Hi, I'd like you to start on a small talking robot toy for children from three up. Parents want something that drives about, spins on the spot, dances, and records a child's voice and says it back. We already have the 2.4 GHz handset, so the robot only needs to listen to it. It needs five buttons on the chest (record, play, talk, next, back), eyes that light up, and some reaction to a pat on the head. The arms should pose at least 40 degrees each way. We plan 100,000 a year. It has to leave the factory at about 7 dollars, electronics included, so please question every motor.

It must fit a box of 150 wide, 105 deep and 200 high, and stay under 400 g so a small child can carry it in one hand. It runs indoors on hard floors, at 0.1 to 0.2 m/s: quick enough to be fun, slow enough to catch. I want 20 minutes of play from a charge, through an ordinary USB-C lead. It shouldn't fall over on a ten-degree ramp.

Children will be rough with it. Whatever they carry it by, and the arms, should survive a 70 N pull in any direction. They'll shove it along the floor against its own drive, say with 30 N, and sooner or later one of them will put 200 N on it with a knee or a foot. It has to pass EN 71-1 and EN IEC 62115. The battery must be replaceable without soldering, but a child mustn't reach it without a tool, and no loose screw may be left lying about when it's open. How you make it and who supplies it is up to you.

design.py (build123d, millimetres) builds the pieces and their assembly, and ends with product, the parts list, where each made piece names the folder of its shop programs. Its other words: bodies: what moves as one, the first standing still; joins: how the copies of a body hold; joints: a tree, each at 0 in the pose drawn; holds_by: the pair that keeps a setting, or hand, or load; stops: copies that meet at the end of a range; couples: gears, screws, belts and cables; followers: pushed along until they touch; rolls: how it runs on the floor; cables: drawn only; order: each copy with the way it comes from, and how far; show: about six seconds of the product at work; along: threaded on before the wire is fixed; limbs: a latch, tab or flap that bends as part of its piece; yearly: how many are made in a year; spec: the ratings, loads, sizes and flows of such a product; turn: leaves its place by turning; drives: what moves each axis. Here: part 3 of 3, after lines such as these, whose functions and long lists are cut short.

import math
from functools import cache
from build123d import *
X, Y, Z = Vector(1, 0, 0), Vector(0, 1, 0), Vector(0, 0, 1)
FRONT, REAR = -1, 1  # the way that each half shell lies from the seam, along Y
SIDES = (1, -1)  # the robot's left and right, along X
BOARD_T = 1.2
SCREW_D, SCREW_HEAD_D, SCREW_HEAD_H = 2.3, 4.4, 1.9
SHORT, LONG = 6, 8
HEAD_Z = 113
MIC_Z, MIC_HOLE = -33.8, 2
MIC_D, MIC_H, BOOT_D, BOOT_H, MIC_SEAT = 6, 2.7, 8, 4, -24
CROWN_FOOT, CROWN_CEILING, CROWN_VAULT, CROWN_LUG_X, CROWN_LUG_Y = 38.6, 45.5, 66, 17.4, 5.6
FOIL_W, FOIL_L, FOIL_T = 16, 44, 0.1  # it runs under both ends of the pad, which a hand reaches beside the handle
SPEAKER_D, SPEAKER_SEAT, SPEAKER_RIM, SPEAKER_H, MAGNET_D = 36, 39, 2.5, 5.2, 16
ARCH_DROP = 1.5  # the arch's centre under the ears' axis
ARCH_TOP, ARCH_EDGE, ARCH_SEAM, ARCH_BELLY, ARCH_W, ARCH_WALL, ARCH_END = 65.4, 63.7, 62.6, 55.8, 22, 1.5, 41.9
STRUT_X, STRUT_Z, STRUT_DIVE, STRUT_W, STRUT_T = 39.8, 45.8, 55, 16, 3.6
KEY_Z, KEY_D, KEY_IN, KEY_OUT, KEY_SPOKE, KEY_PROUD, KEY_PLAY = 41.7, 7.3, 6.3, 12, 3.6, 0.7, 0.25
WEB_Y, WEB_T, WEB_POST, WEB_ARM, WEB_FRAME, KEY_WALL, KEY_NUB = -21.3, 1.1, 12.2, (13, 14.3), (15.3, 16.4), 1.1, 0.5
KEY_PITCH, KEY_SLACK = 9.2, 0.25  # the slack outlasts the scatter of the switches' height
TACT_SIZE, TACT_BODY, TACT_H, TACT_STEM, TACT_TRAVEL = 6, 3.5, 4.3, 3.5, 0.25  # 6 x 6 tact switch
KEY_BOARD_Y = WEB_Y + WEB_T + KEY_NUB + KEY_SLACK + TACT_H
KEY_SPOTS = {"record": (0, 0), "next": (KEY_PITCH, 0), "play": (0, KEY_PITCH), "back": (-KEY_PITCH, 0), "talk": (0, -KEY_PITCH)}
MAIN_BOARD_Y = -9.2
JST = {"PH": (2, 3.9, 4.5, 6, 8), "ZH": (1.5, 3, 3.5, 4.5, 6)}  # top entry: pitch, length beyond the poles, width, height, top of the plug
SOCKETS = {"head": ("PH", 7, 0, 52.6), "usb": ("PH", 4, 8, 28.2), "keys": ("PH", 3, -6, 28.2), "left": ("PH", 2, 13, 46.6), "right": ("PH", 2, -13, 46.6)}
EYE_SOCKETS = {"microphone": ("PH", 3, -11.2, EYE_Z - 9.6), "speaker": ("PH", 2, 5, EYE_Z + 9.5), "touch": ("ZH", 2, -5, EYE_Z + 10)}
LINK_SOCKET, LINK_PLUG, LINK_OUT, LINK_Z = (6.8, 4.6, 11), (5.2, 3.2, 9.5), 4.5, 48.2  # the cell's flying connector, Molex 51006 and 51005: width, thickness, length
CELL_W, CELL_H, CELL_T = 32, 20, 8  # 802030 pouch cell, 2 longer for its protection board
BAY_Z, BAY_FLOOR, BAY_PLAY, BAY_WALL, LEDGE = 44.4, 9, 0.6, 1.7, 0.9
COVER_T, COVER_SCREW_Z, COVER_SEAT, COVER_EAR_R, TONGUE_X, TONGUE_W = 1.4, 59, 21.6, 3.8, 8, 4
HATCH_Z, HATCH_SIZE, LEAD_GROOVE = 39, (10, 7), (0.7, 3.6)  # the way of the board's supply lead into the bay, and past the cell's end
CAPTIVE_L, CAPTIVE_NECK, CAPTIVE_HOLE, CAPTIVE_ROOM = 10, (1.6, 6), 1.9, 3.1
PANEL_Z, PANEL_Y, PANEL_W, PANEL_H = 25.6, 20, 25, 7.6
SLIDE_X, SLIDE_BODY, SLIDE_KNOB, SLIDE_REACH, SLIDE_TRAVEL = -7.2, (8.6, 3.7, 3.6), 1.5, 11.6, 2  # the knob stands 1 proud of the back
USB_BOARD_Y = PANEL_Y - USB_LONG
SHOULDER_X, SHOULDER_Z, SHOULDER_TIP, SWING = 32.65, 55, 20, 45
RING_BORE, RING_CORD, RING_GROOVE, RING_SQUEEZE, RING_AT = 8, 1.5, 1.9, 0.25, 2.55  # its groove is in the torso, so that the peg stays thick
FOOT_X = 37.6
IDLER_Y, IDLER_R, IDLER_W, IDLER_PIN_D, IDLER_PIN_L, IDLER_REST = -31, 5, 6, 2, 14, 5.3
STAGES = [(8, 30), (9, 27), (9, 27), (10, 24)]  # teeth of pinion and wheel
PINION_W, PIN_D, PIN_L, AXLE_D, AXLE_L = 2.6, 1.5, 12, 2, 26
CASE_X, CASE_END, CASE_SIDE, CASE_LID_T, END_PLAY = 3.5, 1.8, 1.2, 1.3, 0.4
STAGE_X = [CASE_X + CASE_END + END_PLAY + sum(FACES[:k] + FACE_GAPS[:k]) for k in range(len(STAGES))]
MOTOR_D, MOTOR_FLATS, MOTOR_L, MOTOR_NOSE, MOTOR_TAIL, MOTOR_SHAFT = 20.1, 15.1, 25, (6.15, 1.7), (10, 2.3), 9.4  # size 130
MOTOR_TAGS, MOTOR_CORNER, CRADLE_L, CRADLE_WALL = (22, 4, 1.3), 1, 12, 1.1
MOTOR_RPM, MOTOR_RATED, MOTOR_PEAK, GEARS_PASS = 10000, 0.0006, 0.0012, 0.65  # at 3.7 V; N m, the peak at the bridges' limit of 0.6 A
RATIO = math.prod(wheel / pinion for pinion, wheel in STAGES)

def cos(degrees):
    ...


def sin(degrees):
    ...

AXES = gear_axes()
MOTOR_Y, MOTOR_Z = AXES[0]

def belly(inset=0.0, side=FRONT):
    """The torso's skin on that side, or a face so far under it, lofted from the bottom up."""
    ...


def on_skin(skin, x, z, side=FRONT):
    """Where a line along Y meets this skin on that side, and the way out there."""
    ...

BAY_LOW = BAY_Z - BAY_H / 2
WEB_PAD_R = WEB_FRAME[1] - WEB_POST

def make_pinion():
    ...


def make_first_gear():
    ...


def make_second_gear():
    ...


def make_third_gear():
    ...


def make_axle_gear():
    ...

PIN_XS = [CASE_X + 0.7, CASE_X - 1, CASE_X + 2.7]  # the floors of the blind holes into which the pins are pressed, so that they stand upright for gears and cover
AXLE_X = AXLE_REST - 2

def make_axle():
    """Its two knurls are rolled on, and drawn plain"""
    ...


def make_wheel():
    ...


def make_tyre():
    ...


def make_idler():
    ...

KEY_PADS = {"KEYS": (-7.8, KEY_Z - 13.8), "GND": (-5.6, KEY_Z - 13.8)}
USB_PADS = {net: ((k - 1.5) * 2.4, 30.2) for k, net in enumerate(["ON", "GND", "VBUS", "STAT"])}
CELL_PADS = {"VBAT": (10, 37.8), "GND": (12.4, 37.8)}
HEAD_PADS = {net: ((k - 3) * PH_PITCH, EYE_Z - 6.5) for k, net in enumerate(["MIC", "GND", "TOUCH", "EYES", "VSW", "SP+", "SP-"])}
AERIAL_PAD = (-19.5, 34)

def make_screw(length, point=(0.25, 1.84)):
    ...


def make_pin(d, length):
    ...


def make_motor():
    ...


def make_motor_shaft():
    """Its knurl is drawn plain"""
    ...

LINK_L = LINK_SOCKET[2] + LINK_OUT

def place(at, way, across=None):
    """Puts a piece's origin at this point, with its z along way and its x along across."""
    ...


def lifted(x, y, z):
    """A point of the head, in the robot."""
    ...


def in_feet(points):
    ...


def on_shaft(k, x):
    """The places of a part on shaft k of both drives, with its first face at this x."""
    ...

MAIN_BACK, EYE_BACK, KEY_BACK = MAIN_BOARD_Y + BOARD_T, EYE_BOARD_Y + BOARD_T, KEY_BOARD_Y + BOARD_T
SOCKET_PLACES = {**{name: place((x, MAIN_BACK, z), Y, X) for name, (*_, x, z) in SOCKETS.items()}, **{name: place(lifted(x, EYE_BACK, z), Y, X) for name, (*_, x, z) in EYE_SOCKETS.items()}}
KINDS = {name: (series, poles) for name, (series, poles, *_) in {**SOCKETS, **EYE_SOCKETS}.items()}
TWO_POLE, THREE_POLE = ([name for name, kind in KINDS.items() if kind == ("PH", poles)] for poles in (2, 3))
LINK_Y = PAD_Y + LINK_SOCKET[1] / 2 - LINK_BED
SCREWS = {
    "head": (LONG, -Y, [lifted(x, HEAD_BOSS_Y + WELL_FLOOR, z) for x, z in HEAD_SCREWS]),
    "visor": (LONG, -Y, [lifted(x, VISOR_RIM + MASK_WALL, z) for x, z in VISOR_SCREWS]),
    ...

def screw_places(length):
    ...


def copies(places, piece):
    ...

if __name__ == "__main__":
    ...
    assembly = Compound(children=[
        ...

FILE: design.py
        *copies([place(at, X, Y) for at in in_feet([(CASE_X, *AXES[0])])], make_motor()),  # Motor
        *copies(on_shaft(0, CASE_X), make_motor_shaft()),  # Motor shaft
        *copies(on_shaft(0, STAGE_X[0] - 0.2), make_pinion()),  # Pinion
        *copies(on_shaft(1, STAGE_X[0]), make_first_gear()),  # First gear
        *copies(on_shaft(2, STAGE_X[1]), make_second_gear()),  # Second gear
        *copies(on_shaft(3, STAGE_X[2]), make_third_gear()),  # Third gear
        *copies(on_shaft(4, STAGE_X[3]), make_axle_gear()),  # Axle gear
        *copies([place(at, X) for at in in_feet([(x, y, z) for x, (y, z) in zip(PIN_XS, AXES[1:])])], make_pin(PIN_D, PIN_L)),  # Gear pin
        *copies(on_shaft(4, AXLE_X), make_axle()),  # Axle
        *copies([place(at, X, Y) for at in in_feet([(0, *AXES[-1])])], make_wheel()),  # Wheel
        *copies([place(at, X, Y) for at in in_feet([(0, *AXES[-1])])], make_tyre()),  # Tyre
        *copies([place(at, X) for at in in_feet([(0, IDLER_Y, IDLER_R)])], make_idler()),  # Idler
        *copies([place(at, X) for at in in_feet([(-IDLER_PIN_L / 2, IDLER_Y, IDLER_R)])], make_pin(IDLER_PIN_D, IDLER_PIN_L)),  # Idler pin
        *copies([where for _, where in screw_places(LONG)], make_screw(LONG)),  # Long screw
        *copies([where for _, where in screw_places(SHORT)], make_screw(SHORT)),  # Short screw
    ])


# ---------------------------------------------------------------- the product

WHITE, NAVY, BLACK, NATURAL = "white plastic", "#1c2c52 plastic", "black plastic", "#ece8dc plastic"
MADE = {
    **{name: ("ABS", WHITE) for name in ("Torso front", "Torso rear", "Cell cover", "Head front", "Head rear", "Speaker clamp", "Handle lower", "Handle upper", "Handle strut",
                                         "Arm pin half", "Arm socket half", "Foot left", "Foot right", "Sole")},
    **{name: ("ABS", NAVY) for name in ("Collar", "Key web", "Ear cap", "Crown pad", "Handle cap", "Toe band")},
    **{name: ("ABS", BLACK) for name in ("Light baffle", "Gear case", "Gear cover", "Wheel")},
    **{name: ("acetal (POM)", NATURAL) for name in ("Pinion", "Second gear", "Axle gear")},
    **{name: ("PA6", NATURAL) for name in ("First gear", "Third gear")},
    **{name: ("FR4", "green plastic") for name in ("Main board", "Key board", "Eye board", "USB board")},
    "Visor": ("PC", "#303038 clear"), "Eye mask": ("ABS", "#030304 plastic"), "Eye diffuser": ("PS", "#00b4ff plastic"), "Idler": ("acetal (POM)", BLACK), "Tyre": ("TPE", "black rubber"),
    "Axle": ("cold-heading steel C10C", "nickel"), "Foam pad": ("foam", "black foam"),
}
MOTOR, TACT, SLIDE = "130 brushed DC motor 3.7 V 1 W with knurled shaft and suppression capacitor", "tact switch 6 x 6 x 4.3", "slide switch SS12D00 SPDT"
BOUGHT = {
    "Motor": (MOTOR, "steel", "zinc steel", 16), "Motor shaft": (MOTOR, "steel", "steel", 0.9),
    "Cell": ("lithium polymer cell 802030 3.7 V 400 mAh 5C with protection circuit and PTC thermistor", "aluminium", "silver", 9),
    "Speaker": ("speaker 36 mm 8 ohm 0.5 W", "steel", BLACK, 7), "Microphone": ("electret microphone 6 x 2.7", "aluminium", "aluminium", 0.2),
    "Microphone boot": ("rubber microphone boot for 6 mm", "rubber", "black rubber", 0.15), "Touch foil": (f"self-adhesive copper foil {FOIL_W} x {FOIL_L}, touch sensor", "copper", "copper", 0.6),
    "Tact switch": (TACT, "PA6", BLACK, 0.2), "Tact stem": (TACT, "PA6", BLACK, 0.05), "Power switch": (SLIDE, "steel", "steel", 0.3), "Power knob": (SLIDE, "PA6", BLACK, 0.05),
    "USB socket": ("USB-C receptacle, upright, 6.8 high, 6 pins, 5 V", "stainless steel 304", "steel", 0.6),
    "Head socket": ("JST B7B-PH-K socket", "PA6", NATURAL, 0.4), "Head plug": ("JST PHR-7 plug", "PA6", NATURAL, 0.4),
    "Charge socket": ("JST B4B-PH-K socket", "PA6", NATURAL, 0.25), "Charge plug": ("JST PHR-4 plug", "PA6", NATURAL, 0.25),
    "Signal socket": ("JST B3B-PH-K socket", "PA6", NATURAL, 0.2), "Signal plug": ("JST PHR-3 plug", "PA6", NATURAL, 0.2),
    "Touch socket": ("JST B2B-ZR socket", "PA6", NATURAL, 0.1), "Touch plug": ("JST ZHR-2 plug", "PA6", NATURAL, 0.1),
    "Cell socket": ("Molex 51006-0200 wire-to-wire socket, 2 A", "PA6", NATURAL, 0.3), "Cell plug": ("Molex 51005-0200 wire-to-wire plug, 2 A", "PA6", NATURAL, 0.2),
    "Socket": ("JST B2B-PH-K socket", "PA6", NATURAL, 0.15), "Plug": ("JST PHR-2 plug", "PA6", NATURAL, 0.15),
}
STANDARD = {"Long screw": f"TAPPING {SCREW_D}x{LONG}", "Short screw": f"TAPPING {SCREW_D}x{SHORT}", "Gear pin": f"ISO2338 {PIN_D}x{PIN_L}",
            "Idler pin": f"ISO2338 {IDLER_PIN_D}x{IDLER_PIN_L}", "Friction ring": f"ORING {RING_BORE}x{RING_CORD}"}
LIMBS = list(zip(("left", "right"), SIDES, (1, 2)))  # name, way along X, number of its copies
SHAFTS = ["motor", "first gear", "second gear", "third gear", "wheel"]
GEARS = ["Pinion", "First gear", "Second gear", "Third gear", "Axle gear"]
WHEEL_SPEED = MOTOR_RPM / RATIO * 6  # degrees a second


def put(names, way=None, travel=20):
    names = [names] if isinstance(names, str) else names
    return {"put": names, **({"from": list(way), "travel": travel} if way else {})}


def group(name, *steps):
    return {"group": name, "steps": list(steps)}


def screwed(name, foot=None):
    """The step that drives one set of screws, or those of it that are in one foot."""
    length, way, seats = SCREWS[name]
    names = [f"{'Long' if length == LONG else 'Short'} screw-{k + 1}" for k, (of, _) in enumerate(screw_places(length)) if of == name]
    each = len(seats) // 2
    return put(names[(foot - 1) * each:foot * each] if foot else names, -way, 60)


def connector(name, half):
    """The copy that is this lead's "plug" or "socket"."""
    if name in TWO_POLE:
        return f"{half.capitalize()}-{TWO_POLE.index(name) + 1}"
    if name in THREE_POLE:
        return f"Signal {half}-{THREE_POLE.index(name) + 1}"
    return f"{'Charge' if name == 'usb' else name.capitalize()} {half}-1"


def foot_steps(limb, n):
    return [
        group(f"{limb} motor", put([f"Motor-{n}", f"Motor shaft-{n}"]), put(f"Pinion-{n}", X)),
        group(f"{limb} axle", put(f"Axle-{n}"), put(f"Axle gear-{n}", X)),
        group(f"{limb} wheel", put(f"Wheel-{n}"), put(f"Tyre-{n}", X)),
        group(f"{limb} drive", put(f"Gear case-{n}"), put([f"Gear pin-{3 * n - k}" for k in range(3)], X), *(put(f"{gear}-{n}", X) for gear in GEARS[1:-1]), put(f"@{limb} axle", X, 25),
              put(f"Gear cover-{n}", X), screwed("case", n), put(f"@{limb} wheel", -X), put(f"@{limb} motor", -X, 30)),
        group(f"{limb} idler", put(f"Idler-{n}"), put(f"Idler pin-{n}", X)),
        group(f"{limb} foot", put(f"Sole-{n}"), put(f"@{limb} drive", Z, 30), screwed("drive", n), put(f"@{limb} idler", Z, 30), put(f"Toe band-{n}", Z, 30), put(f"Foot {limb}-1", Z, 40), screwed("sole", n)),
        # The ring is whole, and is stretched over the peg's flange and lug
        group(f"{limb} arm", put(f"Arm pin half-{n}"), put(f"Arm socket half-{n}", Y if n == 1 else -Y), {"put": [f"Friction ring-{n}"], "in_place": "opened"}),
    ]


def key_limb(key):
    """A key and its springy arm."""
    x, z = KEY_SPOTS[key]
    middle = Vector(0, WEB_Y + WEB_T / 2, KEY_Z)
    if x or z:
        out, along, arm = Vector(x, 0, z).normalized(), Vector(z, 0, x).normalized(), WEB_POST - WEB_PAD_R
        root, corners = out * sum(WEB_ARM) / 2, [out * (KEY_IN - 1.1) - along * (arm - 0.6), out * (WEB_ARM[1] + 0.3) + along * (arm - 0.6)]
    else:
        along, arm = Vector(1, 0, 1).normalized(), WEB_POST * math.sqrt(2) - WEB_PAD_R
        root, corners = Vector(), [Vector(s, 0, s) * (KEY_D / 2 + 0.5) for s in SIDES]
    box = list(zip(middle + corners[0] - Y * 14, middle + corners[1] + Y * 2))
    return {"name": f"{key} key", "of": "Key web-1", "box": [list(map(min, box)), list(map(max, box))], "at": list(middle + root + along * arm), "axis": list(Y.cross(along)),
            "range": [0, round(math.degrees((KEY_SLACK + TACT_TRAVEL) / arm), 1)]}


def wire(colour, start, leaves, between, end, arrives, d=0.8):
    """A stranded wire from a terminal, by these points, to another; 0.8 across is 28 AWG, and 1.1 is 24."""
    points = [Vector(p) for p in (start, *between, end)]
    ways = [leaves, *((c - b).normalized() + (b - a).normalized() for a, b, c in zip(points, points[1:], points[2:])), arrives]
    return {"d": d, "finish": f"{colour} plastic", "through": [["frame", list(p), list(Vector(way).normalized())] for p, way in zip(points, ways)]}


def pole(name, k):
    """Where wire k leaves the plug in that socket."""
    series, poles = KINDS[name]
    pitch, *_, top = JST[series]
    return SOCKET_PLACES[name].position + Vector((k - (poles - 1) / 2) * pitch, top, 0)

def wiring():
    """All leads"""
    wires, tag_back, tag_apart, tag_high = [], *MOTOR_TAGS
    cell_face, groove = BAY_FLOOR + CELL_T, CELL_W / 2 + 0.65
    for k, (colour, s) in enumerate(zip(("red", "black"), SIDES)):
        for limb, side, _ in LIMBS:
            x, y = side * FOOT_X + CASE_X - tag_back, s * 0.6
            tag = (x + 0.2, MOTOR_Y + s * tag_apart, MOTOR_Z + MOTOR_FLATS / 2 + tag_high - 0.4)
            # A loop in the heel lets the sole come off with the motor still wired
            loop_in_heel = [(x + dx, along, z - s * 0.5) for dx, along, z in ((4 - s * 0.6, s * 2.5 - 8, 22.8), (1.5 - s * 0.6, 6, 17), (2.5, 19, 14), (8.5, 17, 17.5), (9.5 - s * side * 0.4, 5, 22))]
            in_foot = loop_in_heel + ([(x + 4, y - 1.5, 26.4)] if side > 0 else [(-38, y - 2, 27.5), (-27, y, 28.6)])
            end = pole(limb, k if side > 0 else 1 - k)
            wires.append(wire(colour, tag, X, [*in_foot, (side * 20.4, y - 1, 35), (side * 20, y, 40.5), (side * (17 + s * -0.5), 4.6 + y, 45.6)], end, -Y))
        # With the cover off, the cell's connector lifts 35 out of the bay on two leads of 50 and more, and is parted between the fingers
        y = 19.6 + s * 0.6
        way = [(-15.4, y - 1, 42), (-15.4, y - 1, 50), (-11.5, y, 53.6), (0, y, 53.6), (9.5, y, 53.6), (13.6 + s * 0.6, 20.6, 50.6)]
        wires.append(wire(colour, (-15.4, cell_face, 37.5 - s), Y, way, (LINK_L / 2, LINK_Y, LINK_Z - s), -X, 1.1))
        x, z = list(CELL_PADS.values())[k]
        way = [(x + 1, 0, z + 0.4 * s + 0.6), (14, 6, HATCH_Z + s * 0.7), (groove - 0.15, BAY_FLOOR - 0.4, HATCH_Z + s * 0.7), *((groove, y, HATCH_Z + s * 0.7) for y in (11, cell_face - 1.5, cell_face + 0.4)),
               (14.6, 19.6, 37.8 + s * 0.6), (9, 19.6, 35.9 + s * 0.6), (0, 19.6, 35.9 + s * 0.6), (-9, 19.6, 35.9 + s * 0.6), (-13.2 + s * 0.6, 20, 40), (-13.2 + s * 0.6, 21, 44.5)]
        wires.append(wire(colour, (x, MAIN_BACK, z), Y, way, (-LINK_L / 2, LINK_Y, LINK_Z - s), X, 1.1))
        x, z = list(KEY_PADS.values())[k]
        wires.append(wire(("yellow", "black")[k], (x, KEY_BACK, z), Y, [(x, -10.7, 24.6), (x, -6.5, 22), (x, 0, 21.6), (x, 3.6, 25)], pole("keys", k), -Y))
        # Microphone and foil are plugged in after the eyes are fitted, and the speaker with the back of the head lying beside the front
        way = [lifted(x - s, y, z) for x, y, z in ((-4, -12, MIC_Z), (-14, -4, -31), (-19, 2, -20), (-15, 0, -9))]
        wires.append(wire(colour, lifted(-s, MIC_SEAT + BOOT_H, MIC_Z), Y, way, pole("microphone", k), -Y))
        way = [lifted(x - s, y, z - s) for x, y, z in ((10, -4, 11), (28, 0, 2), (30, 12, -12), (16, 18, -6), (6, 24, 11))]
        wires.append(wire(colour, pole("speaker", k), Y, way, lifted(4 - s, SPEAKER_SEAT - SPEAKER_RIM - 0.3, 13), Y))
    # The charge lead is about 100 long, so that it is plugged in with the back lying beside the front; it then folds under the bay's floor
    for k, (colour, (x, z)) in enumerate(zip(("orange", "black", "red", "green"), USB_PADS.values())):
        o = k - 1.5
        way = [(-4 - 1.5 * o, 7.4, 30.4), (-12 - o, 5.8, 33), (-12 - o, 6.4, 39), (-9 - o, 6.6, 47), (-3 - 0.5 * o, 5.8, 52 + o), (4 + 0.5 * o, 5.8, 52 + o), (9 + o, 6.6, 45), (9 + o, 6.8, 34),
               (7 + o, 9, 27), (4 + o, 7.5, 19.5), (4 + o, 3, 19.5), (7 + 1.5 * o, 3.4, 25.6)]
        wires.append(wire(colour, (-x, USB_BOARD_Y - BOARD_T, z), -Y, way, pole("usb", k), -Y))
    for k, (x, z) in enumerate(HEAD_PADS.values()):
        wires.append(wire("grey", pole("head", k), Y, [(x, 3.1, 55.8), (x, 1.5, 66), (x, 1, 92)], lifted(x, EYE_BACK, z), -Y))
    wires.append(wire("blue", pole("touch", 0), Y, [lifted(-14, -4, 14), lifted(-18, 0, 25), lifted(-8, 0, 34)], lifted(-5, 0, CROWN_CEILING - FOIL_T), Z))
    wires.append(wire("white", (AERIAL_PAD[0], MAIN_BOARD_Y, AERIAL_PAD[1]), -Y, [(-17, -12.6, 36.5), (-15.8, -12.8, 42), (-15.5, -12.6, 51)], (-9, -12, 56), X))
    return wires


product = {
    "name": "Talking toy robot JT388",
    "yearly": 100000,
    "pieces": {
        **{name: {"folder": name.lower().replace(" ", "_"), "material": material, "finish": finish} for name, (material, finish) in MADE.items()},
        **{name: {"bought": sold_as, "material": material, "finish": finish, "grams": grams} for name, (sold_as, material, finish, grams) in BOUGHT.items()},
        **{name: {"bought": sold_as} for name, sold_as in STANDARD.items()},
        "Cover screw": {"bought": f"captive self-tapping screw {SCREW_D} x {CAPTIVE_L}, relieved shank", "material": "steel", "finish": "zinc steel", "grams": 0.3,
                        "threads": [{"male": True, "d": SCREW_D, "pitch": -0.9, "from": [0, 0, -CAPTIVE_NECK[1]], "to": [0, 0, -CAPTIVE_L]}]},
    },
    "bodies": {
        "frame": ["Torso front-1"],
        **{f"{limb} arm": [f"Arm pin half-{n}", f"Arm socket half-{n}", f"Friction ring-{n}"] for limb, _, n in LIMBS},
        **{f"{limb} wheel": [f"Wheel-{n}", f"Tyre-{n}", f"Axle-{n}", f"Axle gear-{n}"] for limb, _, n in LIMBS},
        **{f"{limb} motor": [f"Motor shaft-{n}", f"Pinion-{n}"] for limb, _, n in LIMBS},
        **{f"{limb} {part.lower()}": [f"{part}-{n}"] for limb, _, n in LIMBS for part in GEARS[1:-1] + ["Idler"]},
        **{f"{key} switch": [f"Tact stem-{k + 1}"] for k, key in enumerate(KEY_SPOTS)},
        "power": ["Power knob-1"],
    },
    "joins": [
        # Pinion, axle gear and wheel are pressed onto knurls; the tyre is not pressed but stretched over the rim's bead and keys
        *([f"{a}-{n}", f"{b}-{n}", "press"] for _, _, n in LIMBS for a, b in (("Pinion", "Motor shaft"), ("Axle gear", "Axle"), ("Wheel", "Axle"), ("Tyre", "Wheel"))),
        *([f"Gear pin-{3 * n - k}", f"Gear case-{n}", "press"] for _, _, n in LIMBS for k in range(3)),
        *([f"Arm pin half-{n}", f"Arm socket half-{n}", "glue"] for _, _, n in LIMBS),
        ["Handle cap-1", "Handle upper-1", "glue"], ["Touch foil-1", "Crown pad-1", "glue"], ["Foam pad-1", "Cell-1", "glue"], ["Foam pad-2", "Speaker clamp-1", "glue"],
        ["Microphone boot-1", "Head front-1", "press"], ["Microphone-1", "Microphone boot-1", "press"],
        *([f"Tact switch-{k + 1}", "Key board-1", "solder"] for k in range(len(KEY_SPOTS))),
        ["USB socket-1", "USB board-1", "solder"], ["Power switch-1", "USB board-1", "solder"],
        *([connector(name, "socket"), "Main board-1" if name in SOCKETS else "Eye board-1", "solder"] for name in KINDS),
        # The plugs hold by their contacts and a friction lock, and pull out by hand
        *([connector(name, "plug"), connector(name, "socket"), "press"] for name in [*KINDS, "cell"]),
    ],
    "joints": [
        *({"name": f"{limb} {shaft}", "type": "hinge", "on": "frame", "moves": f"{limb} {shaft}", "at": [s * FOOT_X + x, y, z], "axis": [1, 0, 0]}
          for limb, s, _ in LIMBS for shaft, (y, z), x in zip(SHAFTS, AXES, [CASE_X, *STAGE_X[:-1], CASE_X])),
        *({"name": f"{limb} idler", "type": "hinge", "on": "frame", "moves": f"{limb} idler", "at": [s * FOOT_X, IDLER_Y, IDLER_R], "axis": [1, 0, 0]} for limb, s, _ in LIMBS),
        *({"name": f"{limb} shoulder", "type": "hinge", "on": "frame", "moves": f"{limb} arm", "at": [s * SHOULDER_X, 0, SHOULDER_Z], "axis": [cos(SHOULDER_TIP), 0, s * sin(SHOULDER_TIP)],
           "range": [-SWING, SWING], "holds_by": [f"Friction ring-{n}", "Torso front-1"]} for limb, s, n in LIMBS),
        *({"name": f"{key} switch", "type": "slide", "on": "frame", "moves": f"{key} switch", "at": [x, KEY_BOARD_Y - TACT_BODY, KEY_Z + z], "axis": [0, 1, 0], "range": [0, TACT_TRAVEL]}
          for key, (x, z) in KEY_SPOTS.items()),
        {"name": "power", "type": "slide", "on": "frame", "moves": "power", "at": [SLIDE_X, USB_BOARD_Y + 2, PANEL_Z], "axis": [-1, 0, 0], "range": [0, SLIDE_TRAVEL], "holds_by": ["Power knob-1", "Power switch-1"]},
    ],
    "limbs": [key_limb(key) for key in KEY_SPOTS],
    "followers": [{"joint": f"{key} switch", "between": [f"Tact stem-{k + 1}", f"{key} key"], "toward": -1} for k, key in enumerate(KEY_SPOTS)],
    "stops": [{"joint": f"{limb} shoulder", "at": way * SWING, "between": [f"Arm {'socket' if way * s > 0 else 'pin'} half-{n}", f"Torso {'rear' if way > 0 else 'front'}-1"]} for limb, s, n in LIMBS for way in SIDES],
    "couples": [{"follows": f"{limb} {SHAFTS[k]}", "drive": f"{limb} {SHAFTS[k + 1]}", "ratio": -wheel / pinion, "between": [f"{GEARS[k]}-{n}", f"{GEARS[k + 1]}-{n}"]}
                for limb, _, n in LIMBS for k, (pinion, wheel) in reversed(list(enumerate(STAGES)))],
    "drives": [{"joint": f"{limb} wheel", "by": [f"Motor-{n}", f"Motor shaft-{n}"], "rated": round(MOTOR_RATED * RATIO * GEARS_PASS, 3), "peak": round(MOTOR_PEAK * RATIO * GEARS_PASS, 2),
                "speed": round(WHEEL_SPEED), "brake": False} for limb, _, n in LIMBS],
    "rolls": {"along": [0, -1, 0], "wheels": [[f"{limb} {joint}", f"{part}-{n}"] for limb, _, n in LIMBS for joint, part in (("wheel", "Tyre"), ("idler", "Idler"))]},
    # Rails
    #   VBUS  5 V, 0.25 A: USB socket and its TVS array, red wire of the charge lead, charger U6; the controller senses it and keeps the motors off
    #   VBAT  3.7 V: the cell, by a flying connector that fits nothing else and a 24 AWG pair; it reaches only the charger and the switching transistor Q1
    #   VSW   3.7 V, about 1 A in a dance, 1.6 A with both motors held at their limit: from Q1, whose gate the power switch pulls down by the orange wire
    #   +3V3  0.05 A: regulator U7, for controller U1, receiver U2 and flash U3; the microphone's stage has it through a filter
    # Loads and inputs
    #   left and right motor: bridges A and B of U4, a red and a black wire through each leg stub; U1 reads their shunts and stops a motor that is held for a second
    #   speaker: amplifier U5, 0.4 W at full scale, which U1 mutes; eyes: transistor on the eye board; microphone: Q2 and U1; touch foil: its own chip on the eye board;
    #     all by the grey ribbon through the neck, and by keyed plugs on the eye board
    #   five keys: a resistor ladder into U1, by the yellow and black pair; aerial: the white wire on U2
    #   charging lamp: on the USB board, from U6 by the green wire; it shines until the cell is full, with the power switch on or off
    #   There are no brakes, encoders, fans or stop button.
    "cables": wiring(),
    "order": [
        *(step for limb, _, n in LIMBS for step in foot_steps(limb, n)),
        group("eye board", put("Eye board-1"), put([connector(name, "socket") for name in EYE_SOCKETS], Y)),
        group("eyes", put("Eye mask-1"), put("Eye diffuser-1", Y, 35), put("Light baffle-1", Y), screwed("baffle"), put("@eye board", Y), screwed("eye board")),
        group("microphone", put("Microphone boot-1"), put("Microphone-1", Y)),
        group("clamp", put("Speaker clamp-1"), put("Foam pad-2", Y)),
        group("back of head", put("Head rear-1"), put("Speaker-1", -Y, 55), put("@clamp", -Y, 55), screwed("speaker")),
        group("handle", put("Handle lower-1"), *(put(f"Handle strut-{n}", Vector(s * sin(STRUT_DIVE), 0, cos(STRUT_DIVE))) for _, s, n in LIMBS), put("Handle upper-1", Z), screwed("handle"), put("Handle cap-1", Z)),
        group("crown", put("Crown pad-1"), put("Touch foil-1", -Z)),
        group("head", put("Head front-1"), put("@microphone", Y, 30), put("Visor-1", Y, 50), put("@eyes", Y, 50), screwed("visor"), put("@crown", Y, 35), put(["Ear cap-1", "Ear cap-2"], Y), put("@handle", Y),
              put([connector(name, "plug") for name in EYE_SOCKETS], Y), put("@back of head", Y, 50), screwed("head"), put("Collar-1", -Z)),
        group("key board", put("Key board-1"), *(put([f"Tact switch-{k + 1}", f"Tact stem-{k + 1}"], -Y) for k in range(len(KEY_SPOTS)))),
        group("main board", put("Main board-1"), put([connector(name, "socket") for name in SOCKETS], Y)),
        group("usb board", put("USB board-1"), put("USB socket-1", Y), put(["Power switch-1", "Power knob-1"], Y)),
        group("back", put("Torso rear-1"), put("@usb board", -Y, 30), screwed("usb board")),
        group("cell connector", put("Cell socket-1"), put("Cell plug-1", X)),
        put("Torso front-1"), put("Key web-1", Y, 40), put("@key board", Y, 30), screwed("key board"), put("@main board", Y), screwed("main board"),
        *(put(f"@{limb} {part}", Y, 60) for part in ("foot", "arm") for limb, _, _ in LIMBS), put("@head", Y, 60),
        # As the back goes on, the supply lead's flying socket is passed out through the hatch in the bay's floor
        put([connector(name, "plug") for name in SOCKETS], Y), put("@back", Y, 50), screwed("torso"),
        put("Cell-1", Y, 25), put("Foam pad-1", Y), put("@cell connector", Y),
        {**put("Cell cover-1", (0, 0.6, 0.8)), "turn": {"at": list(on_skin(belly(0, REAR), TONGUE_X, BAY_LOW - LEDGE, REAR)[0]), "axis": [1, 0, 0], "angle": -12}}, put("Cover screw-1", Y, 60),
    ],
    "show": [
        {"move": {"play key": key_limb("play")["range"][1]}, "seconds": 0.3},
        {"move": {"play key": 0}, "light": True, "seconds": 0.3},
        {"move": {"roll": 160}, "seconds": 1.4},
        {"move": {"left shoulder": -SWING, "right shoulder": SWING}, "seconds": 0.8},
        {"move": {"roll": 60, "left shoulder": SWING, "right shoulder": -SWING}, "seconds": 1.1},
        {"move": {"roll": 140, "left shoulder": -SWING, "right shoulder": -SWING}, "seconds": 1},
        {"move": {"roll": 0, "left shoulder": 0, "right shoulder": 0}, "seconds": 1.3},
    ],
    "spec": {
        "size": [136, 92, 180],
        "grams": 350,
        "volts": 3.7, "watts": 3.8, "run_hours": 0.33,
        "loads": [{"on": "Handle lower-1", "newtons": 70, "way": [0, 0, 1], "at": [0, 0, HEAD_Z + ARCH_BELLY - ARCH_DROP]}],
    },
}
